**Hand-over after the visit: a 4U storage server for 36 hard drives**

The customer runs archive and video storage in rented data halls. It wants one two-processor server that also holds the drives, in place of a server and a separate drive box. We expect 4,000 a year at a middle price: buyers compare cost per drive bay.

**What goes in**
- 36 drives of 3.5 inch (SFF-8301: 101.6 x 147 x 26.1 mm, 0.65 kg, 9 W), SAS 12 Gb/s. A plug takes up to 25 N to mate.
- Two LGA4189 processors of 205 W and 24 DDR4 modules.
- At least six half-length PCIe cards of up to 25 W, four of them full height.
- The customer's 1,300 W CRPS supplies (73.5 x 40 x 185 mm, C14 inlet), on two 230 V feeds.

**Rack**
- 19 inch, 4U: 177.8 mm high, 482.6 mm over the ears, holes 465.1 mm apart, 450 mm between posts.
- At most 900 mm behind the posts' front face, and 40 mm in front of it, for the doors.
- The existing rail kit takes three studs a side, with 8 mm heads on 4 mm necks. They sit 30 mm above the underside, 270, 510 and 610 mm behind the posts' front face.
- At most 32 kg without drives, for two people to lift, and 60 kg full, for the rails.

**Use**
- It runs day and night. Drives and supplies are changed while it runs, from the aisles, with one hand and no tool. The server is neither opened nor pulled out for this. No push on a drive's controls may pass 30 N.
- Each drive shows activity and fault to the aisle.
- Fans are changed while it runs; a screwdriver is allowed.
- Losing one feed or one fan must not stop it.
- Air comes in at up to 35 °C, flows front to rear and leaves at most 20 K warmer. Heat is at most 1,250 W without cards.
- No vent may let a 5 mm ball through.

---

**What the brief comes to**

- Heat: processors 410 W, drives 36 x 9 = 324 W, memory 24 x 3 = 72 W, eight fans 160 W, and chips and converters about 70 W. That makes 1,040 W, or about 1,100 W at the plug.
- Air: I aim for a 15 K rise. At 35 °C air weighs 1.15 kg/m³: 1,100 / (1.15 x 1,005 x 15) = 0.063 m³/s, or 63 l/s.
- Weight: 50.4 kg full is 494 N on the rail studs.
- Hands: 25 N to mate a drive, and about 100 N to press a memory module home.

**1. Where 36 drives can go**

Across the front, four drives take 406 mm and a fifth would need 508 mm, more than the 450 mm between posts. Seven rows need 183 mm in a 177.8 mm space. So the front holds 4 x 6 = 24, and twelve must go elsewhere.

Standing all 36 upright under a lid would fit, 12 across and three deep. But each change would mean pulling 50 kg out on its rails and opening it, which the brief rules out. The other twelve therefore face the rear aisle, in 4 x 3.

**2. Motherboard above the rear drives**

With the board on the floor, the rear cage would lie over the memory and cards. I put the board on a deck at mid-height, under the cover. That leaves 83 mm above the deck, too low for an upright full-height card, so the cards lie flat on risers: two cages of three full-height slots. The two supplies stand beside them, with one low-profile slot above each.

**3. A bay pitch with nothing to spare**

Height is 26.1 drive + 0.8 pan + 0.8 guide + 0.3 clearance = 28 mm. The width pitch is 106.5 mm, which also holds two 1.5 mm light pipes along the pan's right side. They bring the backplane's lamps to the front.

The cage walls are 0.8 mm galvanised steel with guides lanced from the sheet, so no separate rails take up width. Riveted at floor and roof, the front walls also tie the two together. A dimple refuses a tray that is upside down.

**4. Lever and button on each tray**

A bare handle would put the whole 25 N on the fingers, with no control over the last millimetres. Instead, a lever 74 mm long from its pin works against the cage wall's front edge, at most 7.65 mm from the pin.

- Closing: two claws hook behind the edge and draw the drive in, at 25 x 7.65 / (74.3 + 7.65) = 2.3 N at the fingertip, plus friction and the snap past the button's hook.
- Opening: the button frees the lever and a spring swings it out. After 20 to 25 degrees its toe meets the edge. By 55 degrees the tray has moved 4.5 mm, the depth of the plug.
- The button's spring starts at 1.67 N/mm x 3 mm = 5 N. At the middle of the button that is about 6 N, rising to 10 N at full press.

The lever covers the air inlet, so it has three windows of 15.8 x 17 mm. Behind them a perforated stainless shield, with sprung fingers, earths the tray and closes the gap to the next one.

**5. Two storeys of air**

A 120 mm fan would straddle the deck, and only three fit across, so one failure would take a third of the air from both storeys. Eight 80 x 38 mm fans in two rows of four match the storeys. A shutter on each falls shut when its fan stops, so air cannot run back.

Above the deck, a clear duct closes the ways round the heat sinks and over the memory. Each processor sink has 39 fins with about 0.38 m² of surface, fed by four heat pipes from a copper base.

**6. Either feed carries the load without cards**

On the sum, either supply carries the load alone without cards: about 1,040 W against 1,300 W. Eight 25 W cards make it 1,240 W, which leaves little room for losses that I have not counted. These must be summed before release, and the drives started in turn, as each draws far more than 9 W while it spins up.

**7. A shell that stays flush**

Body parts are 1.0 mm galvanised steel with countersunk rivets. At 433.4 mm wide, the body leaves 8.3 mm a side for the rails. If the front pair of studs carried everything, each would take 247 N. Applied 1 mm from the root of the 4 mm neck, that is 247 / 6.28 = 39 MPa, against 235 MPa for mild steel at yield. This doesn't cover the stud's clinch in the 1 mm side, whose hold has to be tested.

The cover's pins sit in L-slots. A latch lever pushes the cover back 8 mm, and then it lifts off. A steel lock screw, dropped into the running server during a fan change, could short the 12 V supply and start a fire, so this one is nylon. It has little to hold: a spring leaf keeps the lever shut, and the screw only stops it from being opened without a tool.

**8. Getting at what lies under the board**

A hatch in the deck opens the way to the rear backplane. Two folded lids close it and support the board under processors and memory.

**Making it**

- Tub, cover, deck, lids, panels and fan walls (4,000 to 8,000 a year): turret punch and press brake. One sheet thickness, with forms kept clear of bends.
- Cage walls, riser cages and sleeves: progressive die. On every wall at least half the guides point the same way as the flanges and would foul a brake's punch.
- Tray pans and shields (144,000 a year): progressive die.
- Tray block, lever and button, ears and fan carriers: moulded PC-ABS V0, with even walls and draft.
- Light pipes: polished PC mouldings, heat-staked to the pan.
- Cover latch: zinc die castings, with a glass-filled nylon shoe.
- Bought: fans, shutters, supplies, sockets, chips, heat pipes, screws, rivets, gaskets.

**Putting it together**

1. Press studs and standoffs into the tub. Rivet in the rear fan wall and screw in the front one.
2. Rivet on the ear brackets, the top plate with its ledge, and the deck with its supply sleeves.
3. Screw each backplane to its cage walls on the bench, slide the cage in from its end and rivet it.
4. Fit finger strips, gaskets, sills, rear panel and fan board. Plug in the rear backplane's cables, then screw down the deck lids over them.
5. Fit motherboard, memory, processors, heat sinks, duct and riser cages.
6. Fit ears, supplies, fan modules and cover.
7. Build the trays, slide them in with levers open, and shut the levers.

**Check against the brief**

| Target | Verdict |
|---|---|
| 36 drives, changed from the aisles | Met: 24 front, 12 rear |
| One hand, no tool | Missed in part: trays and supplies change by hand, but a new drive is first fixed in its tray with four screws. Before release these must give way to pins in the pan's sides that snap into the drive's screw holes; the room for a springing side within the 106.5 mm pitch has to be worked out, and the hold against vibration tested |
| 30 N on a drive's controls | Button met, 10 N; lever 2.3 N for the plug, plus friction and the snap past the hook, to be tested |
| Activity and fault lights | Light paths met: two pipes a tray; the lamps on the backplanes are still to be placed |
| SAS 12 Gb/s | To be tested, once the lanes are laid out |
| Two processors, 24 modules; six cards, four full height | Room met: two sockets, 24 modules, eight slots of which six are full height; to be tested once the lanes are laid out |
| 4U, 482.6 mm, rail studs | Met: 176.5 mm high; studs as given, 441.4 mm over their heads against 450 mm between posts. The rail kit's thickness is still to be checked against 8.3 mm a side, or 6.3 mm beside the ear brackets |
| 900 mm behind, 40 mm in front | Met: 792 mm to the supply latches, 31 mm to the ear flaps |
| 32 kg empty, 60 kg full | Met: 27.0 and 50.4 kg before cards and cables, for which 5 kg is left |
| One feed lost | To be tested; the sum leaves 5% at most when all cards are fitted |
| 1,250 W of heat | Met: about 1,100 W |
| 20 K rise at 35 °C, one fan lost | To be tested; 20 K needs 48 l/s, or 57 l/s with eight 25 W cards (about 1,310 W at the plug), my 15 K aim 63 l/s, and each fan gives 47 l/s in free air |
| Fans changed while running | Access met if the rail kit lets the server out by its full depth, which is still to be checked: two rack screws undone, server out on its rails, one lock screw, cover off, module out; cooling meanwhile to be tested |
| 5 mm ball | Met: vents are 4 mm squares |
| Air front to rear | Missed in part: vents in the sides and roof, ahead of the fans, also draw air from inside the rack. They must be closed, and the flow through the trays alone worked out |
| Day and night | Not shown: the life of fans and supplies has to be had from their makers |
| Middle price | Not costed; the cost per drive bay must be worked out before release |

**What I traded away**

- The rear backplane can be reached only with the motherboard out. The front one needs the fans and the fan board out and the front fan wall slid back.
- A fan module holds one upper and one lower fan, so changing it takes one from each storey.
- Each backplane has one expander. If it fails, all its bays drop out.
- The ears' flat cables have no plugs and must be threaded through.
- The cover's lock screw comes fully out and can be lost.
- The model still has the four screws that fix each drive in its tray.
- The boards' circuits are still to be laid out: power, the memory, PCIe and SAS lanes, and the signals of the chipset and the management chip. The cable headers are not drawn yet, as their contacts follow from the circuits.

design.py (build123d, millimetres) builds the pieces and their assembly, and ends with product, the parts list, where each made piece names the folder of its shop programs. Its other words: bodies: what moves as one, the first standing still; joins: how the copies of a body hold; joints: a tree, each at 0 in the pose drawn; stops: copies that meet at the end of a range; loops: pins that close a linkage; followers: pushed along until they touch; springs: their two ends; cables: drawn only; order: each copy with the way it comes from, and how far; show: about six seconds of the product at work; along: threaded on before the wire is fixed; bends: pressed aside as the other moves; part_of: the larger machine; yearly: how many are made in a year; spec: the ratings, loads, sizes and flows of such a product; tools: tool points with their payload. Part 1 of 3:

FILE: design.py
"""4U rack storage server: 24 hot-swap drive trays at the front, 12 at the rear, two processors, eight fans, two supplies."""
from math import acos, atan2, cos, degrees, dist, radians, sin, tan

from build123d import *


# Body. y = 0 is the face of the front trays.
WIDTH, DEPTH, HEIGHT, T = 433.4, 798, 176.5, 1.0
SIDE, ROOF = WIDTH / 2, HEIGHT - T
LOWER_DEPTH, STEP_Z, NOTCH_Z = 755, 89.5, 108  # the lower half ends short of the upper
JOGGLE, LIP_TOP, SKIRT_Z, LIP_PIN_Z = (159.5, 164.4), 174.5, 164.5, 169
SEAM_Y, LEDGE_Y, LEDGE_RIVET_Y = 198, (180, 207), 185
VENT, VENT_PITCH = 4, 5.2
BOSS_D, BOSS_H = 10, 1.5
BOSSES = [(215 + 180 * i, z) for i in range(4) for z in (103, 145)]
RAIL_STUDS, RAIL_STUD_D = [(y, 30) for y in (280, 520, 620)], 5
COVER_PINS_Y, COVER_PIN_D, COVER_PLAY, END_PLAY = (372, 668), 3, 0.15, 0.6  # L-slots and pins
DRAFT = 0.6

# Fasteners: (head, hole) of the flush heads
RIVET, FLUSH_SCREW, DRIVE_SCREW = (4.4, 3.1), (4, 2.9), (5, 3.9)
PILOT, STANDOFF_D, STANDOFF_H, BOARD_HOLE, COLLAR_H = 2.1, 4.2, 5, 3.2, 1.0
PIN_D, PIN_TIGHT, PIN_FREE, CLINCH = 2, 1.98, 2.2, 0.09

# Drive cages
COLUMNS, FRONT_ROWS, REAR_ROWS, BAY_W, BAY_H, FIRST_ROW = 4, 6, 3, 106.5, 28, 20.15
WALL_T, WALL_FLANGE, WALL_RIVET_X, WALL_RIVETS_Y = 0.8, 12, 7, (20, 95, 168)
GUIDE_W, GUIDE_L, GUIDES_Y = 18, 7, {1: (31, 81, 131), -1: (53, 103, 153)}
BAY_KEY, BAY_KEY_D, BAY_KEY_H = (16.5, -4), 2, 1.3  # a dimple between light pipe and finger refuses a tray that is upside down
SEAL_L, SEAL_Y, SEAL_PRESS = 80, 28, 0.4  # fingers under and gaskets over each column of trays
BACKPLANE_X, BACKPLANE_Y, BACKPLANE_T, TAB_X, TAB_Z = 214, 180, 2, 6, -8
SILL_X, SILL_H, SILL_T, SILL_RIVETS = 214.2, 6.1, 1.5, [(x, 6) for x in (-160, -53, 53, 160)]

# Tray, about the middle of its face
DRIVE_W, DRIVE_L, DRIVE_H, DRIVE_END = 101.6, 147, 26.1, 175  # 3.5 inch drive, SFF-8301
DRIVE_HOLES_Y, DRIVE_HOLE_UP = (DRIVE_END - 28.5, DRIVE_END - 28.5 - 101.6), 6.35
PAN_T, PAN_X, PAN_W = 0.8, -0.85, DRIVE_W + 1.9
PAN_L, PAN_R, PAN_Z = PAN_X - PAN_W / 2, PAN_X + PAN_W / 2, (DRIVE_H + PAN_T) / 2
DRIVE_Z = PAN_T - PAN_Z
SKI_ANGLE, NOSE_L, NOSE_DROP = 35, 3.4, 2  # lead-ins at the pan's end
SAS_X, SAS_Z, SAS_DEEP = 19, DRIVE_Z + 3.5, 4.5  # SAS plug, SFF-8482
FACE_X, FACE_Z, POCKET_Z, KNUCKLE_Z, WEB_Y, SHIELD_T = 52.4, 13.4, 11.4, 11, (17.5, 19), 0.2
LUGS_X, LUG_Y, LUG_W = (-42, 40), 23.4, 6
LEVER_PIN, LEVER_T, LEVER_END, LEVER_SWING = (-46, 5.3), 2.6, 28.3, 55
WINDOW_W, WINDOW_H, WINDOWS_X = 15.8, 17, [-23.3 + 19.7 * i for i in range(3)]
TOE_X, TOE_LAND, NOSE_X = -51.9, 0.2, -51.6
TAIL_L, TAIL_STOP = 9, 4.4  # the open lever's knuckles land on steps in the block
BAR_Y, SEAT_END, TRAY_STROKE = (2.7, 5.4), 12, 4.5  # the wall's front edge and the seats behind it
CLAW_X, CLAW_Y, CLAWS_Z = -54.9, (BAR_Y[1] + 0.1, 8.8), ((-6.6, -1), (3, 7))  # the next tray's light pipes pass between the claws
BUTTON_PIN, BUTTON_X, BUTTON_T, BUTTON_SWING = (28.2, 13.7), (28.7, 44.6), 2, 10
HOOK_X, HOOK_Y, SPRING_X = 27.3, 5, 39
BUTTON_SPRING = dict(wire=0.6, outer=4.6, active_coils=12, free_length=18.5, fitted_length=WEB_Y[0] - BUTTON_T)
COIL_WIRE, COIL_R, COIL_TURNS, COIL_PITCH, COIL_Z = 0.5, 1.7, 7, 0.55, -8
LEG_TIPS = (LEVER_PIN[0] + 10, LEVER_T + COIL_WIRE / 2), (LEVER_PIN[0] + 11.5, WEB_Y[0] - COIL_WIRE / 2)
LENS_X, LENS_H, LENS_Z, PILLAR_X = (48.5, 51), 4, 4, 47.1
PIPE_T, PIPE_H, PIPE_JOG, PIPE_RISE, PIPE_END = 1.5, 3, (3, 13, 19), 5, 178.4
PEG_D, PEG_L, STAKE, PEGS_Y = 1.4, 1.4, (2.5, 1.5), (60, 160)  # heat-staked flush
FINGER_Z, FINGER_ANGLE, FINGER_W, FINGERS_X = (-10.9, -7.8), 78, 4, [11 * i - 38.5 for i in range(8)]

# Deck, fans and rear
DECK_Z = ROOF - (FRONT_ROWS - REAR_ROWS) * BAY_H
DECK_TOP, SLOT_Y = DECK_Z + T, 783.5  # the brackets of the cards lie against SLOT_Y
PANEL_Y, PANEL_END, PANEL_SEAT_Y = SLOT_Y + 2 * T + 0.1, DEPTH - T - END_PLAY, 791.4
DECK_RIVET_Z = 84
DECK_RIVETS = [(y, DECK_RIVET_Z) for y in (345, 475, 605, 735)]
HATCH_X, HATCH_Y, LID_X, LID_W, LID_H = 204, 447, 213.5, 88, 20  # two lids open the way to the rear backplane
LIDS_Y, LID_SCREWS = [HATCH_Y + s * LID_W / 2 for s in (-1, 1)], [(s * 209, y) for s in (-1, 1) for y in (-28, 28)]
BUMPERS = [(x, y) for x in (-170, -26, 26, 170) for y in (-24, 24)]  # on each lid, under the memory
FANS_X, FANS_Z, FAN, FAN_DEEP, FAN_HOLES, FAN_BORE = (-148, -59, 37, 126), (43.5, 130.4), 80, 38, 71.5, 77
FAN_WALLS_Y, FAN_SEATS_Z, FAN_GUIDES_Z = {1: 240.5, -1: 311.5}, {1: (20, 65, 110), -1: (20, 79, 140)}, (24, 87)
FAN_WALL_BORES, FAN_FOOT_X = (72, FAN_BORE), (-160, -55, 55, 160)  # the lower bores clear the wall's foot
CARRIER_W, CARRIER_TOP, CARRIER_WALL, CARRIER_LEAD, FAN_Y, SHUTTER_T = 85, 173, 2.4, 3, 262.7, 10
FAN_PLUG, PLUG_SCREW, FAN_BOARD_Y, FAN_BOARD_HOLES_X = (-33, 20), (-35.5, 254, 23), 251, (-197, -165, -76, 20, 109, 169, 207)
WIDE_PORT, SMALL_PORT, DECK_PORT = (191, 124, 30), (-202, 112, 16), (185, 333, 30)  # place and diameter: the plugs pass through
PSU_W, PSU_H, PSU_L, PSUS_X, PSU_CARD_Z = 73.5, 40, 185, (-164.5, -79.5), 10  # CRPS, flush with the rear panel
PSU_Y, PSU_CATCH_Y, PSU_CATCH_Z = PANEL_Y - PSU_L, (PANEL_Y - 13, PANEL_Y - 7), (14, 22)
SLEEVE_X, SLEEVE_H, SLEEVE_RIVETS = PSU_W / 2 + 0.3, PSU_H + 0.5, [(s * 43.2, y + s * 10) for s in (-1, 1) for y in (630, 750)]
PANEL_RIVETS_Z, PANEL_RIVETS_X, PANEL_FLANGE_Z = (118, 146), (sum(PSUS_X) / 2, -20, 90, 195), 174.3
PORTS = {"VGA": (66, 33, 13), "USB": (96, 17, 8),  # x, width, height
         "LAN1": (117, 17, 14), "LAN2": (138, 17, 14), "MGMT": (159, 17, 14), "COM": (180, 17, 14)}
PORT_PEGS = dict.fromkeys(PORTS, (12.7, 3.25, PANEL_Y - 5.6)) | {"VGA": (25, 3.25, PANEL_Y - 6), "USB": (6.8, 2, PANEL_Y - 11.6)}  # apart, across, y
OCP_X, OCP_W, OCP_Y = 6, 78, 680
CAGES_X, CAGE_Y, CAGE_SPINE, CAGE_FOOT_Y = {"low": (-129.5, -44.5), "full": (85.5, 212.5)}, 608, 42, 753

# PCIe CEM: a card lies CARD_UP above the middle of its bracket, parts down. The bracket's tip passes the riser's face by TIP_PAST
SLOT_L, SLOT_W, SLOT_T, SLOT_PITCH, CARD_UP, TIP_PAST, TIP_W, TIP_L = {"low": 79.2, "full": 120}, 18.42, 0.8, 20.32, 7.17, 11.7, 10.2, 7.3
SLOT_HAND, SLOT_SCREW_Y, SLOT_TAB = {"low": -1, "full": 1}, SLOT_Y + 5.08, (-6.4, 12.4)  # tab and screw lie to one side of the bracket
SLOTS_Z = {"low": [154], "full": [121.5 + SLOT_PITCH * i for i in range(3)]}
RISER_L, RISER_T, RISER_GAP, RISER_KEY = 140, 1.6, 10, -30
RISER_Y, RISER_PLUGS = SLOT_Y - 59.05 + RISER_KEY, {"power": (46, 141), "lanes": (22, 141)}  # the low risers hang on cables
RISER_HOLES = {kind: [(u, z) for u in (-63, 63) for z in zs] for kind, zs in (("low", (141, 162)), ("full", (133, 159)))}

# Motherboard
BOARD_Z, BOARD_T, BOARD_X, BOARD_Y = DECK_Z + STANDOFF_H, 2, 208, (342, PANEL_Y - 2.4)
BOARD_TOP = BOARD_Z + BOARD_T
BOARD_HOLES = [(x, y) for x in (-201, -66, 66, 201) for y in (350, 545)] + [(-30, 630), (56, 690), (190, 610), (190, 755), (56, 755)]
CPUS, CPU_Z, CPU_TOP, CPU_WATTS = [(-99.5, 465), (99.5, 465)], 4, 8.5, 205
SOCKET_SCREWS = [(x, s * LID_W / 2) for x in (-34.8, 34.8) for s in (-1, 1)]  # through bolster, board and back plate into the lids
DIMM_PITCH, DIMM_Y, DIMM_L, DIMM_H = 9.4, 450, 133.35, 31.25
DIMMS_X = [x + (i - (n - 1) / 2) * DIMM_PITCH for x, n in ((-170.5, 6), (0, 12), (170.5, 6)) for i in range(n)]
SINK_W, SINK_L, SINK_T, SINK_SCREWS = 78, 113, 4.5, [(x, y) for x in (-31, 31) for y in (-51, 51)]
FIN_T, FIN_PITCH, FIN_COUNT, FIN_L, FIN_H = 0.3, 1.6, 39, 90, 57
HEAT_PIPE_D, HEAT_PIPE_R, HEAT_PIPES_Y, HEAT_PIPE_RISE = 6, 18, (-30, -10, 10, 30), 53.5
SINK_SPRING = dict(wire=2, outer=10, active_coils=4, free_length=18.8, fitted_length=16)  # four press the processor into its socket with 875 N
SUPPLY_SOCKET_Y, RISER_SLOTS_X = PSU_Y - 14, [x - RISER_GAP - RISER_T / 2 for x in CAGES_X["full"]]
HEADERS = {"front power": (172, 354), "rear power": (146, 354), "fans": (112, 354), "front SAS": (40, 354), "rear SAS": (18, 354),
           "USB": (190, 368), "panel": (-178, 354),
           "riser power 1": (-176, 557), "riser lanes 1": (-150, 557), "riser power 2": (-50, 560), "riser lanes 2": (-26, 560)}  # on the motherboard
BACKPLANE_HEADERS, FAN_HEADER_X, EAR_HEADERS_Z = {"power": (-13, 53.2), "SAS": (202, 53.5)}, 188, {-1: 150, 1: 127.5}
CHIPSET, SAS_CHIP, CHIP, CHIP_H, EXPANDER = (145, 635), (116, 715), 27, 2.5, (BAY_W / 2, FIRST_ROW + BAY_H + 5)
CHIP_SINK, EXPANDER_SINK, SINK_BASE = (55.2, 50, 12, 1.2, 16), (50.4, 50, 25, 1.4, 11), 2.5  # width, length, height, fin, count
PUSH_PINS, PUSH_PIN_HOLE = [(s * 19.6, 0) for s in (-1, 1)], 4.5  # each in the place of a fin of the expander's sink
REGULATOR, REGULATOR_Y, REGULATOR_SINK = (58, 15, 5), 386, (59, 30, 11, 2, 13)
MEMORY_REGULATOR, MEMORY_REGULATOR_Y = (11, 18, 5), 538

# Cover latch
LATCH_X, LATCH_W, LATCH_Y, LATCH_FLOOR, CUP_T = 186.5, 27, (240, 325), 157.5, 1.5
LATCH_RIVETS, RECESS = [(LATCH_X + s * 18.5, y) for s in (-1, 1) for y in (252, 313)], (44, 95)
LATCH_PIN, LATCH_ARM, LATCH_TAIL, LATCH_SWING, LOCK_Y, LOCK_D = (314, 171.5), 9.5, 9.3, 50, 287, 13
HEEL = (LATCH_PIN[0] + LATCH_ARM * sin(radians(LATCH_SWING / 2)), LATCH_PIN[1] - LATCH_ARM * cos(radians(LATCH_SWING / 2)))
COVER_TRAVEL, WALL_NOTCH_Z = 2 * (HEEL[0] - LATCH_PIN[0]), 153.5
TONGUE_Y, BEAD, CATCH_T, CATCH_W, CATCH_RIVETS = 245.5, (244.1, 168.4), 0.4, 8, [(0, 251), (0, 259)]  # a leaf holds the lever shut
LATCH_HALF = LATCH_W / 2 - 0.8  # a wave washer on each side of the lever holds it open

# Ears
RACK_W, RACK_HOLE_X, RACK_HOLES_Z = 482.6, 465.1 / 2, (21.6, 154.9)  # rack 19, 4U
EAR_W, EAR_Y, EAR_WALL, BRACKET_T = 22, (-20, 8), 1.8, 2
EAR_X = (RACK_W - EAR_W) / 2
EAR_SCREWS_Z, BRACKET_RIVETS = (55, 74, 103), [(y, z) for y in (25, 55) for z in (25, 88, 150)]  # the screws lie between the holes of the post
FLAP_TOP, FLAP_PIN, FLAP_R, FLAP_T, FLAP_PIN_D = 41, (-16, 36), 4, 3.2, 3
RELIEF = 15, 5  # depth and height of the room for a fingertip behind the flap's lip
FLAP_X = (-9.1, 8.45)  # a wave washer beside it keeps it shut or open
FLAP_SWING = 2 * degrees(atan2(FLAP_TOP - FLAP_PIN[1], FLAP_R))
KEY_PLAY, KEY_TRAVEL = 0.3, 0.2
KEYS, KEY_D, RESET, LAMPS = [(-4.2, 162.7), (4.2, 162.7)], 6.4, (1.5, 156), [(x, z) for x in (-4.7, 4.7) for z in (149, 143.4)]
BEZEL_SEATS, BEZEL_D = [(-9, 25), (-9, 151)], 4
USBS_Z, USB_W, USB_H = (156.7, 148.6), 13.2, 5.8
EAR_BOARD_Y, EAR_BOARD_HOLES_Z, EAR_CABLE_Z = {-1: -12.5, 1: -5.5}, (136, 170), 118
EAR_SLOT = (5, EAR_CABLE_Z, 5, 16)  # for a flat cable

CUT, KEEP = Mode.SUBTRACT, Mode.INTERSECT
X, Y, Z = Vector(1, 0, 0), Vector(0, 1, 0), Vector(0, 0, 1)


# Sketches and features. A profile square to x is drawn in (y, z), to y in (x, z), to z in (x, y).
def poly(*points):
    face = Face(Wire.make_polygon(points))
    return face if face.normal_at().Z > -0.5 else Face(Wire.make_polygon(points[::-1]))


def rect(u0, u1, v0, v1, r=0):
    face = poly((u0, v0), (u1, v0), (u1, v1), (u0, v1))
    return face.fillet_2d(r, face.vertices()) if r else face


def pad(u, v, w, h, r=0):
    return rect(u - w / 2, u + w / 2, v - h / 2, v + h / 2, r)


def disc(u, v, d):
    return Face(Wire.make_circle(d / 2, Plane((u, v, 0))))


def discs(places, d):
    return [disc(u, v, d) for u, v in places]


def grid(u, v, nu, nv, pitch=VENT_PITCH):
    return [(u + (i - (nu - 1) / 2) * pitch, v + (j - (nv - 1) / 2) * pitch) for i in range(nu) for j in range(nv)]


def vents(places):
    return [pad(u, v, VENT, VENT) for u, v in places]


def polar(centre, r, angle):
    return centre[0] + r * cos(radians(angle)), centre[1] + r * sin(radians(angle))


def strip(path, t, r=None):
    """Section of sheet t thick along a middle line, bent to the inside radius r."""
    line = Wire.make_polygon(path, close=False)
    line = line.fillet_2d((r or t) + t / 2, [v for v in line.vertices() if min(dist((v.X, v.Y), p) for p in (path[0], path[-1])) > 1e-6])
    faces = []
    for edge in line.edges():
        a, m, b = ([edge @ k + s * t / 2 * Z.cross(edge % k) for s in (1, -1)] for k in (0, 0.5, 1))
        skins = [Edge.make_line(a[i], b[i]) if edge.geom_type == GeomType.LINE else Edge.make_three_point_arc(a[i], m[i], b[i]) for i in (0, 1)]
        faces.append(Face(Wire([skins[0], Edge.make_line(*b), skins[1], Edge.make_line(*a)])))
    return faces


def prism(axis, start, end, *profiles, draft=0, mode=Mode.ADD):
    """Extrudes profiles along an axis from start to end, narrowing by draft."""
    plane, way = {"x": (Plane.YZ, X), "y": (Plane.XZ, Y), "z": (Plane.XY, Z)}[axis]
    reach = Z * abs(end - start)
    solids = [Solid.extrude_taper(p, reach, draft) if draft else Solid.extrude(p, reach) for p in profiles]
    if (end - start) * way.dot(plane.z_dir) < 0:
        solids = [s.mirror(Plane.XY) for s in solids]
    add([Pos(way * start) * plane.location * s for s in solids], mode=mode)


def perforate(axis, start, end, *fields):
    """Fields of square vents, each set as one pierced patch into the sheet."""
    patches = [rect(min(us) - 2.5, max(us) + 2.5, min(vs) - 2.5, max(vs) + 2.5) for us, vs in (zip(*field) for field in fields)]
    prism(axis, start, end, *patches, mode=CUT)
    prism(axis, start, end, *[Face(patch.outer_wire(), [hole.outer_wire() for hole in vents(field)]) for patch, field in zip(patches, fields)])


def at(point, way):
    return Location(Plane(point, z_dir=way))


def turned(*points):
    """Solid of revolution about z from (radius, z) points."""
    return Solid.revolve(poly(*[(r, 0, z) for r, z in points]), 360, Axis.Z)


def countersink(seats, size, t, mode=CUT):
    head, hole = size[0] / 2, size[1] / 2
    tool = turned((0, 0), (head, 0), (hole, hole - head), (hole, -t), (0, -t))
    add([seat * tool for seat in seats], mode=mode)


def collars(seats, d, t):
    """Extruded, tapped collars that rise from seats."""
    add([seat * Solid.make_cylinder((d + t) / 2, COLLAR_H) for seat in seats])
    add([seat * Pos(0, 0, -t) * Solid.make_cylinder(d / 2, t + COLLAR_H) for seat in seats], mode=CUT)


def emboss(seats, d, h, t):
    cone = turned((0, 0), (d / 2 + h, 0), (d / 2, h), (0, h))
    add([seat * cone for seat in seats])
    add([seat * Pos(0, 0, -t) * cone for seat in seats], mode=CUT)


def lances(roots, t):
    """Guide tabs, lanced and turned up square. A root lies in the sheet's middle plane; the window opens toward its y."""
    add([root * Pos(-GUIDE_W / 2, 0, -t / 2) * Solid.make_box(GUIDE_W, GUIDE_L, t) for root in roots], mode=CUT)
    add([root * Pos(-GUIDE_W / 2, -t / 2, 0) * Solid.make_box(GUIDE_W, t, GUIDE_L) for root in roots])


def root(point, window, way):
    return Location(Plane(point, x_dir=window.cross(way), z_dir=way))


def places(seats, axis):
    return [tuple(c for c, name in zip(seat.position, "xyz") if name != axis) for seat in seats]


# Where things sit
REAR = Location((0, LOWER_DEPTH, 0), (0, 0, 180))
ENDS = [(Location(), FRONT_ROWS), (REAR, REAR_ROWS)]
WALLS = [((i - COLUMNS / 2) * BAY_W, 1 if i < COLUMNS else -1) for i in range(COLUMNS + 1)]  # x, and the way its flanges point


def bays(rows):
    return [((i - (COLUMNS - 1) / 2) * BAY_W, FIRST_ROW + j * BAY_H) for i in range(COLUMNS) for j in range(rows)]


def screwed_rows(rows):
    return [FIRST_ROW + j * BAY_H + TAB_Z for j in range(rows) if j % 3 != 1]


def backplane_holes(rows):
    return [(x + s * TAB_X, z) for x, s in WALLS for z in screwed_rows(rows)]


def wall_seats(end, z, way):
    return [end * at((x + s * WALL_RIVET_X, y, z), way) for x, s in WALLS for y in WALL_RIVETS_Y]


def side_seats(spots, x=SIDE):
    return [at((s * x, y, z), s * X) for s in (-1, 1) for y, z in spots]


FLOOR_SEATS = wall_seats(Location(), 0, -Z) + wall_seats(REAR, 0, -Z)
TOP_SEATS, DECK_SEATS = wall_seats(Location(), HEIGHT, Z), wall_seats(REAR, DECK_TOP, Z)
LEDGE_SEATS = [at((x + s * WALL_RIVET_X, LEDGE_RIVET_Y, HEIGHT), Z) for x, s in WALLS]
SKIRT_SEATS = side_seats([(y, LIP_PIN_Z) for y in (30, 108, 190)])
SILL_SEATS = [end * at((x, y, 0), -Z) for end, _ in ENDS for x, y in SILL_RIVETS]
FAN_WALL_SEATS = {s: side_seats([(y + 8 * s, z) for z in FAN_SEATS_Z[s]]) for s, y in FAN_WALLS_Y.items()}
FAN_FOOT_SEATS = [at((x, FAN_WALLS_Y[-1] + 7, 0), -Z) for x in FAN_FOOT_X]
LIDS, LID_SEATS = [Pos(0, y, DECK_TOP) for y in LIDS_Y], [Pos(x, y, T) for x, y in LID_SCREWS]
DECK_SIDE_SEATS, PANEL_SIDE_SEATS = side_seats(DECK_RIVETS), side_seats([(PANEL_SEAT_Y, z) for z in PANEL_RIVETS_Z])
DECK_FRONT_SEATS = [at((x + 25, FAN_WALLS_Y[-1] - T / 2, DECK_RIVET_Z), -Y) for x in FANS_X]

PANEL_FOOT_SEATS = [at((x, PANEL_SEAT_Y, DECK_TOP + T), Z) for x in PANEL_RIVETS_X]
SLEEVES = [Pos(x, 0, DECK_TOP) for x in PSUS_X]
SLEEVE_SEATS = [sleeve * at((x, y, -T), -Z) for sleeve in SLEEVES for x, y in SLEEVE_RIVETS]
BRACKET_SEATS = side_seats(BRACKET_RIVETS, SIDE + BRACKET_T)

LATCH_SEATS = [at((x, y, HEIGHT), Z) for x, y in LATCH_RIVETS]
CAGE_SEATS = [at((x, PANEL_SEAT_Y, PANEL_FLANGE_Z + T), Z) for x in (-15, -65)]
CAGES = [(kind, Pos(x, 0, 0)) for kind, xs in CAGES_X.items() for x in xs]
BOSS_SEATS = side_seats(BOSSES)


def behind(seats):
    """Where the collars rise that take screws through two sheets."""
    return [seat * at((0, 0, -2 * T), -Z) for seat in seats]


DECK_COLLARS, PANEL_COLLARS = behind([lid * seat for lid in LIDS for seat in LID_SEATS]), behind([cage * seat for _, cage in CAGES for seat in CAGE_SEATS])
LID_COLLARS = [at((x + u, s * (y - HATCH_Y), 0), -Z) for x, y in CPUS for u, _ in SOCKET_SCREWS[::2] for s in (-1, 1)]


# Chassis
def make_tub():
    half = [(SIDE - T / 2, T / 2), (SIDE - T / 2, JOGGLE[0]), (SIDE - 1.5 * T, JOGGLE[1]), (SIDE - 1.5 * T, LIP_TOP)]
    reach, low, high = COVER_PIN_D / 2 + END_PLAY, LIP_PIN_Z - COVER_PIN_D / 2 - 0.15, LIP_PIN_Z + COVER_PIN_D / 2 + 0.45
    with BuildPart() as tub:
        prism("y", 0, DEPTH, *strip([(-x, z) for x, z in half[::-1]] + half, T))
        prism("x", -SIDE, SIDE, poly((LOWER_DEPTH, 0), (DEPTH, 0), (DEPTH, NOTCH_Z), (DEPTH - 3, NOTCH_Z), (DEPTH - 3, STEP_Z), (LOWER_DEPTH, STEP_Z)), mode=CUT)
        for y in COVER_PINS_Y:
            prism("x", -SIDE, SIDE, rect(y - reach, y + COVER_TRAVEL, low, high), rect(y + COVER_TRAVEL + reach - 5, y + COVER_TRAVEL + reach, low, HEIGHT), mode=CUT)
        emboss(BOSS_SEATS, BOSS_D, BOSS_H, T)
        countersink(FAN_WALL_SEATS[1], FLUSH_SCREW, T)
        countersink(TUB_SEATS, RIVET, T)
        prism("z", 0, T, *discs([(x, FAN_BOARD_Y) for x in FAN_BOARD_HOLES_X], STANDOFF_D), mode=CUT)
        side_vents = [p for p in grid(198, 135, 19, 7) if dist(p, BOSSES[1]) > 13] + grid(190, 61, 16, 8)
        prism("x", -SIDE, SIDE, *discs(BRACKET_RIVETS + places(SKIRT_SEATS[:3], "x"), RIVET[1]), *discs(RAIL_STUDS, RAIL_STUD_D - CLINCH),
              pad(*EAR_SLOT), *vents(side_vents), mode=CUT)
    return tub.part


TUB_SEATS = FLOOR_SEATS + SILL_SEATS + FAN_WALL_SEATS[-1] + FAN_FOOT_SEATS + DECK_SIDE_SEATS + PANEL_SIDE_SEATS


def channel(x, top, edge):
    """A flat with both sides turned down."""
    return strip([(T / 2 - x, edge), (T / 2 - x, top - T / 2), (x - T / 2, top - T / 2), (x - T / 2, edge)], T)


def make_top_plate():
    with BuildPart() as plate:
        prism("y", 0, SEAM_Y, *channel(SIDE, HEIGHT, SKIRT_Z))
        countersink(TOP_SEATS + LEDGE_SEATS + SKIRT_SEATS, RIVET, T)
    return plate.part


def make_ledge():
    """It carries the cover's front edge"""
    with BuildPart() as ledge:
        prism("z", ROOF - T, ROOF, rect(-211, 211, *LEDGE_Y))
        prism("z", ROOF - T, ROOF, *discs(places(LEDGE_SEATS, "z"), RIVET[1]), mode=CUT)
    return ledge.part


LATCH_OPENINGS = [pad(LATCH_X, sum(LATCH_Y) / 2, LATCH_W + 2 * CUP_T + 0.4, LATCH_Y[1] - LATCH_Y[0] + 2 * CUP_T + 0.4), *discs(LATCH_RIVETS, RIVET[1])]


def make_cover():
    with BuildPart() as cover:
        prism("y", SEAM_Y + END_PLAY, DEPTH - 3, *channel(SIDE + COVER_PLAY, HEIGHT, SKIRT_Z))
        prism("x", 4 - SIDE, SIDE - 4, *strip([(DEPTH - 6, HEIGHT - T / 2), (DEPTH - T / 2, HEIGHT - T / 2), (DEPTH - T / 2, HEIGHT - 7)], T))
        prism("x", -WIDTH, WIDTH, *discs([(y, LIP_PIN_Z) for y in COVER_PINS_Y], COVER_PIN_D - CLINCH), mode=CUT)
        w, l = RECESS
        prism("z", ROOF, ROOF - T, pad(LATCH_X, sum(LATCH_Y) / 2, w + 2 * T, l + 2 * T, 3 + T), draft=45)
        prism("z", HEIGHT, ROOF, pad(LATCH_X, sum(LATCH_Y) / 2, w + 2 * T, l + 2 * T, 3 + T), draft=45, mode=CUT)
        prism("z", ROOF - T, ROOF, *LATCH_OPENINGS, mode=CUT)
        perforate("z", ROOF, HEIGHT, grid(0, 218, 69, 3), grid(0, 762, 78, 6))
    return cover.part


def guide_roots(rows, sides):
    return [root((0, y, FIRST_ROW + j * BAY_H - PAN_Z - WALL_T / 2), Z, s * X) for s in sides for y in GUIDES_Y[s] for j in range(rows)]


def tab_seats(rows, s):
    return [at((s * TAB_X, BACKPLANE_Y - WALL_T, z), -Y) for z in screwed_rows(rows)]


def key_seats(rows):
    return [at((-WALL_T / 2, BAY_KEY[0], FIRST_ROW + j * BAY_H + BAY_KEY[1]), -X) for j in range(rows)]


def make_wall(rows, sides):
    """Cage wall with guides toward each of sides."""
    s, t, top = sides[0], WALL_T, ROOF - (FRONT_ROWS - rows) * BAY_H
    rows_z = [FIRST_ROW + j * BAY_H for j in range(rows)]
    with BuildPart() as wall:
        prism("y", 13, 173, *strip([(s * WALL_FLANGE, T + t / 2), (0, T + t / 2), (0, top - t / 2), (s * WALL_FLANGE, top - t / 2)], t))
        prism("x", -t / 2, t / 2, rect(BAR_Y[0], 13, SILL_H + 0.3, top - 2.6), rect(173, BACKPLANE_Y - 2.6, 4, top - 2.6))
        for z in rows_z:
            prism("z", z - PAN_Z - 1, z + TAB_Z + 5, *strip([(0, 174), (0, BACKPLANE_Y - t / 2), (s * (TAB_X + 4.5), BACKPLANE_Y - t / 2)], t))
        prism("z", 0, top, *discs([(s * WALL_RIVET_X, y) for y in WALL_RIVETS_Y], RIVET[1]), mode=CUT)
        if s > 0:  # seats for the levers' claws
            prism("x", -t, t, *[rect(BAR_Y[1], SEAT_END, z + low - 0.6, z + high + 0.6) for z in rows_z for low, high in CLAWS_Z], mode=CUT)
        if -1 in sides:
            emboss(key_seats(rows), BAY_KEY_D, BAY_KEY_H, t)
        collars(tab_seats(rows, s), 3, t)
        lances(guide_roots(rows, sides), t)
    return wall.part


SILL_SECTION = [(-SILL_T, 0), (0, 0), (0, T), (11, T), (11, T + SILL_T), (0, T + SILL_T), (0, SILL_H), (-SILL_T, SILL_H)]


def make_sill():
    with BuildPart() as sill:
        prism("x", -SILL_X, SILL_X, poly(*SILL_SECTION))
        prism("z", 0, SILL_H, *discs(SILL_RIVETS, RIVET[1]), mode=CUT)
    return sill.part


def make_deck():
    """Floor of the motherboard and roof of the rear cage"""
    y = FAN_WALLS_Y[-1] + T
    with BuildPart() as deck:
        prism("y", 322, LOWER_DEPTH - 2, *channel(SIDE - T, DECK_TOP, DECK_Z - 13))
        prism("z", DECK_Z, DECK_TOP, rect(4 - SIDE, SIDE - 4, y + 3, PANEL_END))
        prism("x", 4 - SIDE, SIDE - 4, *strip([(y, DECK_Z - 13), (y, DECK_Z + T / 2), (y + 5, DECK_Z + T / 2)], T))
        prism("y", y - T, y + T, *discs(places(DECK_FRONT_SEATS, "y"), RIVET[1]), mode=CUT)
        prism("x", -SIDE, SIDE, *discs(DECK_RIVETS, RIVET[1]), mode=CUT)
        prism("z", DECK_Z, DECK_TOP, *discs(BOARD_HOLES, STANDOFF_D), disc(*DECK_PORT), pad(0, HATCH_Y, 2 * HATCH_X, 2 * LID_W),
              *discs(places(PANEL_FOOT_SEATS, "z"), RIVET[1]), mode=CUT)
        countersink(DECK_SEATS + SLEEVE_SEATS, RIVET, T)
        collars(DECK_COLLARS, 2.5, T)
    return deck.part


def make_lid():
    """A screwed channel across the deck's hatch; it carries processors and memory"""
    w = LID_W / 2 - 0.2
    with BuildPart() as lid:
        prism("x", 1 - HATCH_X, HATCH_X - 1, *channel(w, T, T - LID_H))
        prism("z", 0, T, pad(0, 0, 2 * LID_X, 2 * w - 6))
        countersink(LID_SEATS, FLUSH_SCREW, T)
        collars(LID_COLLARS, 3, T)
    return lid.part


def fan_guide_roots(s):
    """Two tabs on each side of a fan carrier guide it"""
    edge = CARRIER_W / 2 + 0.3 + T / 2
    return [root((x + side * edge, FAN_WALLS_Y[s], z), -side * X, s * Y) for x in FANS_X for side in (-1, 1) for z in FAN_GUIDES_Z]


def make_fan_wall(s):
    """The front one is screwed, and slides back from the backplane; the rear one stiffens the floor and closes up to the cover."""
    y, x = FAN_WALLS_Y[s], SIDE - 1.5 * T
    with BuildPart() as wall:
        prism("z", 4, JOGGLE[0] - 8, *strip([(-x, y + 14 * s), (-x, y), (x, y), (x, y + 14 * s)], T))
        prism("y", y - T / 2, y + T / 2, rect(4 - SIDE, SIDE - 4, T if s > 0 else 4, CARRIER_TOP if s > 0 else ROOF - END_PLAY))
        prism("y", y - T, y + T, *[disc(u, z, d) for u in FANS_X for z, d in zip(FANS_Z, FAN_WALL_BORES)], disc(*WIDE_PORT), disc(*SMALL_PORT),
              rect(LATCH_X - 16.5, SIDE, WALL_NOTCH_Z, HEIGHT), rect(LATCH_X - 25, SIDE, CARRIER_TOP, HEIGHT), mode=CUT)
        if s > 0:
            collars(behind(FAN_WALL_SEATS[s]), 2.5, T)
        else:
            prism("x", 4 - SIDE, SIDE - 4, *strip([(y, 6), (y, 1.5 * T), (y + 13, 1.5 * T)], T))
            prism("z", T, 2 * T, *discs(places(FAN_FOOT_SEATS, "z"), RIVET[1]), mode=CUT)
            prism("x", -SIDE, SIDE, *discs(places(FAN_WALL_SEATS[s][:3], "x"), RIVET[1]), mode=CUT)
            prism("y", y - T, y + T, pad(LATCH_X, WALL_NOTCH_Z, 3.4, 10), mode=CUT)  # seat of the latch shoe
            countersink(DECK_FRONT_SEATS, RIVET, T)
        lances(fan_guide_roots(s), T)
    return wall.part


def make_sleeve():
    """CRPS bay. Its tab stops the supply's case, and meets the card of one that is upside down"""
    x, top = SLEEVE_X + T / 2, SLEEVE_H + T / 2
    with BuildPart() as sleeve:
        prism("y", PSU_Y + 2, SLOT_Y + T, *strip([(-x, 3), (-x, top), (x, top), (x, 3)], T))
        prism("x", 18, 30, *strip([(PSU_Y + 4, top), (PSU_Y - T / 2, top), (PSU_Y - T / 2, PSU_H - PSU_CARD_Z - 4)], T))
        for u, y in SLEEVE_RIVETS:
            s = 1 if u > 0 else -1
            prism("y", y - 8, y + 8, *strip([(s * x, 5), (s * x, T / 2), (u + s * 4, T / 2)], T))
        prism("x", 0, PSU_W, rect(PSU_CATCH_Y[0] - 0.5, PSU_CATCH_Y[1] + 0.2, PSU_CATCH_Z[0] - 1, PSU_CATCH_Z[1] + 1), mode=CUT)
        prism("z", 0, T, *discs(SLEEVE_RIVETS, RIVET[1]), mode=CUT)
    return sleeve.part


def slot_x(kind):
    """Face of the flange to which the brackets are screwed."""
    return TIP_PAST - RISER_GAP - RISER_T - SLOT_L[kind]


def slot_tab(kind):
    return sorted(SLOT_HAND[kind] * z for z in SLOT_TAB)


def slot_seats(kind):
    return [at((slot_x(kind) + T, SLOT_SCREW_Y, z + SLOT_HAND[kind] * SLOT_W / 2), X) for z in SLOTS_Z[kind]]


def make_rear_panel():
    """Sleeves and riser cages lie against it; each cage's flange drops into a slit"""
    y, x, top = PANEL_Y - T / 2, SIDE - 1.5 * T, PANEL_FLANGE_Z - T / 2
    with BuildPart() as panel:
        prism("z", NOTCH_Z + 3, JOGGLE[0] - 6, *strip([(-x, PANEL_END), (-x, y), (x, y), (x, PANEL_END)], T))
        prism("y", PANEL_Y - T, PANEL_Y, rect(3 - SIDE, SIDE - 3, DECK_TOP + 3, PANEL_FLANGE_Z - 2.5))
        prism("x", 4 - SIDE, SIDE - 4, *strip([(y, DECK_TOP + 5), (y, DECK_TOP + T / 2), (PANEL_END, DECK_TOP + T / 2)], T))
        for kind, cage in CAGES:
            u, low = cage.position.X, SLOTS_Z[kind][0]
            left = u + slot_x(kind)
            prism("x", left + 5, u - 1, *strip([(y, top - 5), (y, top), (PANEL_END, top)], T))
            prism("y", PANEL_Y - T, PANEL_Y, rect(left + 8, u - 12, low - 6, SLOTS_Z[kind][-1] + 6), rect(left - 1.2, left + 2.2, low + slot_tab(kind)[0] - 1, HEIGHT), mode=CUT)
        prism("x", -SIDE, SIDE, *discs(places(PANEL_SIDE_SEATS[:2], "x"), RIVET[1]), mode=CUT)
        prism("y", SLOT_Y, DEPTH, *[rect(u - SLEEVE_X - 0.2, u + SLEEVE_X + 0.2, DECK_Z, DECK_TOP + SLEEVE_H + 0.2) for u in PSUS_X],
              *[rect(u - w / 2, u + w / 2, BOARD_TOP, BOARD_TOP + h) for u, w, h in PORTS.values()], *vents(grid(OCP_X, BOARD_TOP + 6, 13, 2)), mode=CUT)
        countersink(PANEL_FOOT_SEATS, RIVET, T)
        collars(PANEL_COLLARS, 2.5, T)
    return panel.part


def make_riser_cage(kind):
    """The full ones stand on their risers, the low ones on the supply sleeves. The brackets' tips pass through the corner."""
    top, left, rear, zs = PANEL_FLANGE_Z + T, slot_x(kind), SLOT_Y + T / 2, SLOTS_Z[kind]
    low, high = zs[0] - SLOT_W / 2 if kind == "full" else DECK_TOP + SLEEVE_H + T, top - T - 0.15
    plan = poly((-3, CAGE_Y), (-3, PANEL_END - 1), (left, PANEL_END - 1), (left, CAGE_FOOT_Y), (-CAGE_SPINE, CAGE_FOOT_Y), (-CAGE_SPINE, CAGE_Y))
    with BuildPart() as cage:
        prism("z", top - T, top, plan.fillet_2d(6, [v for v in plan.vertices() if v.X < -4 and v.Y < SLOT_Y]))
        prism("y", CAGE_Y, SLOT_Y - 4, *strip([(-5, top - T / 2), (-T / 2, top - T / 2), (-T / 2, low)], T))
        prism("z", low, top - 3.5, *strip([(-T / 2, SLOT_Y - 6), (-T / 2, rear), (left + 3, rear)], T))
        prism("z", zs[0] + slot_tab(kind)[0] - 0.5, high, *strip([(-8, rear), (left + T / 2, rear), (left + T / 2, SLOT_Y + 11)], T))
        prism("y", SLOT_Y - T, SLOT_Y + T, *[rect(*span, z - h / 2, z + h / 2) for z in zs for span, h in (((left + 8, -12), 12), ((-2 * T, 0), TIP_W + 0.6))], mode=CUT)
        collars(slot_seats(kind), 3, T)
        prism("x", -T, 0, *discs([(RISER_Y + u, z) for u, z in RISER_HOLES[kind]], STANDOFF_D), mode=CUT)
        countersink(CAGE_SEATS, FLUSH_SCREW, T)
        prism("z", top - T, top, *vents(grid((left - CAGE_SPINE) / 2 + 4, 770, int((-left - CAGE_SPINE) / VENT_PITCH) - 1, 3)), mode=CUT)
    return cage.part


def make_slot_cover(kind):
    """PCIe bracket, blank"""
    x, y, w, (a, b) = slot_x(kind) - SLOT_T / 2, SLOT_Y - SLOT_T / 2, SLOT_W / 2, slot_tab(kind)
    tip = slot_x(kind) + SLOT_L[kind]
    with BuildPart() as cover:
        prism("z", max(a, -w), min(b, w), *strip([(x, y + 11), (x, y), (x + 5, y)], SLOT_T))
        prism("y", SLOT_Y - SLOT_T, SLOT_Y, rect(x + 2, tip - TIP_L, -w, w), rect(tip - TIP_L, tip, -TIP_W / 2, TIP_W / 2))
        prism("x", x - SLOT_T / 2, x + SLOT_T / 2, rect(y + 2, y + 11, a, b))
        prism("x", x - 1, x + 1, disc(SLOT_SCREW_Y, SLOT_HAND[kind] * w, 3.4), mode=CUT)
        prism("y", y - 1, y + 1, *vents(grid(x + SLOT_L[kind] / 2, 0, int(SLOT_L[kind] / VENT_PITCH) - 4, 2)), mode=CUT)
    return cover.part


# Drive tray
DRIVE_SEATS = [at((x, y, DRIVE_Z + DRIVE_HOLE_UP), s * X) for x, s in ((PAN_L, -1), (PAN_R, 1)) for y in DRIVE_HOLES_Y]
LUG_SEATS = [at((x, LUG_Y, -PAN_Z), -Z) for x in LUGS_X]
PEG_SEATS = [at((PAN_R - PAN_T, y, PIPE_RISE), -X) for y in PEGS_Y]
STAKE_SEATS = [Pos(0, 0, z) * seat for z in (-LENS_Z, LENS_Z) for seat in PEG_SEATS]

def make_pan():
    """Drive 3.5 bay. Two skis and two noses lead it between the guides; the left ski stops it"""
    left, right, floor = PAN_L + PAN_T / 2, PAN_R - PAN_T / 2, PAN_T / 2 - PAN_Z
    with BuildPart() as pan:
        prism("y", WEB_Y[1] + SHIELD_T, DRIVE_END, *strip([(left, PAN_Z), (left, floor), (right, floor), (right, PAN_Z)], PAN_T))
        knee, stop = (DRIVE_END + 1.2, floor), BACKPLANE_Y - WALL_T
        ski = (stop - knee[0]) / cos(radians(SKI_ANGLE)) - PAN_T / 2 * tan(radians(SKI_ANGLE))
        for span, length in (((PAN_L + 2, PAN_L + 15), ski), ((PAN_R - 9, PAN_R - 2), ski - 0.3)):
            prism("x", *span, *strip([(DRIVE_END - 2, floor), knee, polar(knee, length, SKI_ANGLE)], PAN_T))
        for x in (PAN_L, PAN_R - PAN_T):
            prism("x", x, x + PAN_T, poly((DRIVE_END, PAN_Z), (DRIVE_END + NOSE_L, PAN_Z - NOSE_DROP), (DRIVE_END + NOSE_L, 4), (DRIVE_END, 4)))
        prism("z", -PAN_Z, DRIVE_Z, *[pad(PAN_X, y, 80, 58, 5) for y in (64, 132)], mode=CUT)
        countersink(STAKE_SEATS, STAKE, PAN_T)
        countersink(DRIVE_SEATS, DRIVE_SCREW, PAN_T)
        countersink(LUG_SEATS, FLUSH_SCREW, PAN_T)
    return pan.part


def make_block():
    front, back = WEB_Y
    ring, slant = LEVER_PIN[1] - LEVER_T, LEVER_SWING + 2  # the lever's plate rolls round this ring
    touch = polar(LEVER_PIN, ring, -90 - slant)
    heel = polar(BUTTON_PIN, BUTTON_PIN[1] - BUTTON_T, BUTTON_SWING - 90)  # the button's plate stops on the slant through this
    ramp = [(x, heel[1] + (x - heel[0]) * tan(radians(BUTTON_SWING))) for x in (heel[0] + 4, PILLAR_X - 0.15)]
    edge = [polar(touch, 12, 180 - slant), polar(touch, 0.2, 180 - slant),
            polar(LEVER_PIN, ring - 0.1, -90 - slant / 2), (LEVER_PIN[0], ramp[0][1]), *ramp]
    with BuildPart() as block:
        prism("y", back, 0, pad(0, 0, 2 * FACE_X, 2 * FACE_Z + 0.4), draft=DRAFT)
        prism("y", 0, front, rect(-60, PILLAR_X, -POCKET_Z, POCKET_Z), draft=DRAFT, mode=CUT)
        prism("y", back, 2, rect(LENS_X[0] - 0.3, 60, 0.15 - POCKET_Z, POCKET_Z - 0.15), draft=DRAFT, mode=CUT)
        prism("z", -20, 20, poly(*edge, (PILLAR_X + 0.1, -1), (edge[0][0], -1)), mode=CUT)
        prism("y", 0, 2, *[rect(*LENS_X, z - LENS_H / 2, z + LENS_H / 2) for z in (-LENS_Z, LENS_Z)], mode=CUT)
        prism("y", front, back, *[pad(x - 1, 0, WINDOW_W + 1, 20) for x in WINDOWS_X], mode=CUT)
        prism("y", front, front - 2, disc(SPRING_X, 0, 3.2))
        step = LEVER_PIN[0] + TAIL_STOP - 0.02
        prism("y", front, LEVER_PIN[1] + TAIL_L - 2, *[rect(step, step + 2, s * (0.5 - COIL_Z), s * (POCKET_Z + 0.5)) for s in (-1, 1)], draft=DRAFT)
        prism("y", back, LUG_Y + 3.6, *[pad(x, DRIVE_Z + LUG_W / 2, LUG_W, LUG_W) for x in LUGS_X], draft=DRAFT)
        prism("z", DRIVE_Z, DRIVE_Z + LUG_W, *discs(places(LUG_SEATS, "z"), PILOT), mode=CUT)
        prism("z", -20, 20, *discs((LEVER_PIN, BUTTON_PIN), PIN_TIGHT), mode=CUT)
    return block.part


def make_lever():
    """Toe and claws are two teeth astride the wall's front bar. Going in, the toe meets the bar and turns the claws into their seats;
    they draw the drive home. Opening, the lever springs out 20 degrees, and then the toe pushes the drive out of its socket."""
    (x, y), (front, back) = LEVER_PIN, CLAW_Y
    nose = [(TOE_X, 0), (TOE_X, TOE_LAND), (TOE_X + 1.1, 1.4), (NOSE_X, LEVER_T)]
    box = WINDOWS_X[0] - WINDOW_W / 2 - 1.8, WINDOWS_X[-1] + WINDOW_W / 2 + 2
    with BuildPart() as lever:
        prism("z", -FACE_Z, FACE_Z, poly(*nose, (LEVER_END, LEVER_T), (LEVER_END, 0)))
        prism("y", LEVER_T, 9, rect(*box, -WINDOW_H / 2 - 1.8, WINDOW_H / 2 + 1.8), draft=DRAFT)
        prism("y", LEVER_T, y + TAIL_L, *[rect(NOSE_X, box[0] + 1, s * (0.3 - COIL_Z), s * KNUCKLE_Z) for s in (-1, 1)], draft=DRAFT)
        tail = [(x + (TAIL_STOP - v * sin(radians(LEVER_SWING))) / cos(radians(LEVER_SWING)), y + v) for v in (TAIL_L + 1, 3.7)]
        prism("z", -20, 20, poly(*tail, (box[0] + 2, y + 3.7), (box[0] + 2, y + TAIL_L + 1)), mode=CUT)
        prism("y", LEVER_T, y + 2.6, rect(x - 3.5, x + 3, LEGS_Z[1] + 0.35, LEGS_Z[1] + 2), draft=DRAFT)  # keeps the spring down
        prism("y", LEVER_T, back, rect(NOSE_X, x - 2.9, COIL_Z - 1, 1 - COIL_Z), draft=DRAFT)
        for band in CLAWS_Z:
            prism("z", *band, poly((CLAW_X, front), (x - 4, front), (x - 4, back), (NOSE_X - 1, back), (CLAW_X, front + 1.8)))
        prism("z", -4, 4, poly((box[1] - 1, HOOK_Y + 0.1), (LEVER_END, HOOK_Y + 0.1), (LEVER_END, HOOK_Y + 0.9),
                               (box[1] - 0.2, 8.4), (box[1] - 1, 8.4)))  # catch
        windows = [pad(u, 0, WINDOW_W, WINDOW_H) for u in WINDOWS_X]
        prism("y", 9, LEVER_T, *[pad(u, 0, WINDOW_W + 0.2, WINDOW_H + 0.2) for u in WINDOWS_X], draft=DRAFT, mode=CUT)
        prism("y", 0, LEVER_T, *windows, mode=CUT)
        prism("y", 0, 0.8, rect(WINDOWS_X[0], WINDOWS_X[-1], -WINDOW_H / 2, WINDOW_H / 2), mode=CUT)
        prism("y", 0, 0.2, pad(-42, 0, 12, WINDOW_H + 1), mode=CUT)  # seat of the label
        prism("z", -20, 20, disc(x, y, PIN_FREE), mode=CUT)
    return lever.part


def make_button():
    x, y = BUTTON_PIN
    left, right = BUTTON_X
    stem = poly((left, 1), (left, LEVER_T + 0.2), (HOOK_X, HOOK_Y - 0.7), (HOOK_X, HOOK_Y), (left, HOOK_Y), (left, y), (left + 2.2, y), (left + 2.2, 1))
    tail = poly((x - 5.5, WEB_Y[0]), (x - 5.5, WEB_Y[0] - 2), (x - 1.5, y + 0.5), (x, y + 2.2), (x - 3.5, WEB_Y[0]))  # rests on the block's web
    with BuildPart() as button:
        for s in (-1, 1):
            prism("z", 0, s * FACE_Z, rect(left, right, 0, BUTTON_T), draft=DRAFT)
            prism("z", 0, s * KNUCKLE_Z, stem, tail, disc(x, y, 5.6), draft=DRAFT)
            prism("z", s * KNUCKLE_Z, 0, disc(x, y, PIN_FREE + 0.15), draft=DRAFT, mode=CUT)
        prism("y", 1, BUTTON_T + 2, disc(SPRING_X, 0, 3.2))
    return button.part


def make_light_pipe(staked=True):
    w, h, jog = LENS_H / 2 - 0.1, PIPE_H / 2, PIPE_JOG
    x0, x1 = LENS_X[0] + 0.1, LENS_X[1] - 0.1
    with BuildPart() as pipe:
        prism("x", x0, PAN_R + PIPE_T, poly((0, -w), (jog[0], -w), (jog[1], PIPE_RISE - h), (PIPE_END, PIPE_RISE - h),
                                            (PIPE_END, PIPE_RISE + h), (jog[1], PIPE_RISE + h), (jog[0], w), (0, w)))
        prism("z", -10, 10, poly((x0, 0), (x0, jog[1]), (PAN_R, jog[2]), (PAN_R, PIPE_END),
                                 (PAN_R + PIPE_T, PIPE_END), (PAN_R + PIPE_T, jog[2]), (x1, jog[1]), (x1, 0)), mode=KEEP)
        if staked:
            countersink(PEG_SEATS, STAKE, PAN_T, Mode.ADD)
        else:
            prism("x", PAN_R, PAN_R - PEG_L, *discs(places(PEG_SEATS, "x"), PEG_D))
    return pipe.part


def make_shield():
    """One finger presses on the right wall and eight on the tray above: they earth the tray and close the slot between the rows"""
    y, knee = WEB_Y[1] + SHIELD_T / 2, PAN_R - 0.1
    with BuildPart() as shield:
        prism("y", WEB_Y[1], WEB_Y[1] + SHIELD_T, rect(-FACE_X, LENS_X[0] - 0.3, -FACE_Z, FACE_Z - 1.2))
        crest = BAY_H - PAN_Z + SEAL_PRESS - SHIELD_T / 2
        for x in FINGERS_X:
            prism("x", x - FINGER_W / 2, x + FINGER_W / 2, *strip([(y, 11), (y, FACE_Z), (SEAL_Y, crest), (SEAL_Y + 3, crest - 1)], SHIELD_T, 6 * SHIELD_T))
        prism("z", *FINGER_Z, *strip([(47, y), (knee, y), polar((knee, y), 12.6, -FINGER_ANGLE)], SHIELD_T, 4 * SHIELD_T))
        prism("y", y - 1, y + 1, *[pad(x, DRIVE_Z + LUG_W / 2, LUG_W + 0.2, LUG_W + 0.2) for x in LUGS_X], *vents(grid(-4.6, 0, 12, 4, 4.7)), mode=CUT)
    return shield.part


def leg_angles():
    """Where the lever spring's legs leave its coil."""
    return [degrees(atan2(y - LEVER_PIN[1], x - LEVER_PIN[0])) + s * degrees(acos(COIL_R / dist((x, y), LEVER_PIN))) for s, (x, y) in zip((-1, 1), LEG_TIPS)]


COIL_SWEEP = 360 * COIL_TURNS + (leg_angles()[0] - leg_angles()[1]) % 360
LEGS_Z = COIL_Z, COIL_Z + COIL_PITCH * COIL_SWEEP / 360


def make_lever_spring():
    """Torsion spring that swings the freed lever out"""
    r = COIL_WIRE / 2
    with BuildPart() as spring:
        add(Pos(*LEVER_PIN) * turned((COIL_R - r, LEGS_Z[0] - r), (COIL_R + r, LEGS_Z[0] - r), (COIL_R + r, LEGS_Z[1] + r), (COIL_R - r, LEGS_Z[1] + r)))
        for tip, angle, z in zip(LEG_TIPS, leg_angles(), LEGS_Z):
            start = Vector(*polar(LEVER_PIN, COIL_R, angle), z)
            add(at(start, Vector(*tip, z) - start) * Solid.make_cylinder(r - 0.01, (Vector(*tip, z) - start).length))
    return spring.part


def make_coil(sizes):
    with BuildPart() as coil:
        prism("z", 0, sizes["fitted_length"], disc(0, 0, sizes["outer"]))
        prism("z", 0, sizes["fitted_length"], disc(0, 0, sizes["outer"] - 2 * sizes["wire"]), mode=CUT)
    return coil.part


# Ears, about their own middle in x; s is -1 on the left
def make_ear(s):
    front, back = EAR_Y
    inner, lip = EAR_W / 2 - EAR_WALL, s * (SILL_X + 0.2 - EAR_X)
    with BuildPart() as ear:
        prism("y", back, front, rect(-EAR_W / 2, EAR_W / 2, 0, HEIGHT), draft=DRAFT)
        prism("y", back, front + 2, rect(-inner, inner, FLAP_TOP + 2, HEIGHT - EAR_WALL), draft=DRAFT, mode=CUT)
        prism("y", front, back, rect(-inner, inner, EAR_WALL + 0.3, FLAP_TOP), draft=DRAFT, mode=CUT)  # well of the rack screw
        prism("y", front, front + RELIEF[0], rect(-EAR_W, EAR_W, -1, RELIEF[1]), draft=DRAFT, mode=CUT)
        prism("y", back, front + FLAP_T, *[pad(side * inner, RELIEF[1] + 2.5, 2.6, 2.2) for side in (-1, 1)], draft=DRAFT)  # the flap shuts on these
        prism("y", -SILL_T, 0, rect(lip, -s * (inner + 0.5), 0, ROOF))
        prism("y", front, front + 0.3, rect(-inner, inner, 132, HEIGHT - 2.5), mode=CUT)
        prism("y", front + 1, back, *discs([(0, z) for z in EAR_SCREWS_Z], 5.6), draft=DRAFT)
        prism("y", front + 1, back - 0.5, *[pad(0, z, 2 * inner + 1, 1.6) for z in EAR_SCREWS_Z],  # ribs tie the bosses to the walls and to each other
              rect(-0.8, 0.8, FLAP_TOP + 1, EAR_SCREWS_Z[-1]), draft=DRAFT)
        prism("y", back, back - 7, *discs([(0, z) for z in EAR_SCREWS_Z], PILOT), draft=DRAFT, mode=CUT)
        prism("y", front + 1, EAR_BOARD_Y[s], *discs([(0, z) for z in EAR_BOARD_HOLES_Z], 4.6), draft=DRAFT)
        prism("y", EAR_BOARD_Y[s], EAR_BOARD_Y[s] - 5.5, *discs([(0, z) for z in EAR_BOARD_HOLES_Z], 1.85), draft=DRAFT, mode=CUT)
        openings = [pad(0, z, USB_W + 0.4, USB_H + 0.4) for z in USBS_Z] if s > 0 else discs(KEYS, KEY_D + 0.4) + discs(LAMPS + [RESET], 1.6)
        prism("y", front, front + 2, *openings, mode=CUT)
        prism("y", back, 2, pad(-s * EAR_W / 2, EAR_CABLE_Z, 6, 14), draft=DRAFT, mode=CUT)
        prism("x", -s * EAR_W, -s * (inner - 1), *discs(BEZEL_SEATS, BEZEL_D), mode=CUT)
        prism("x", -EAR_W, EAR_W, disc(*FLAP_PIN, FLAP_PIN_D - 0.02), mode=CUT)
    return ear.part
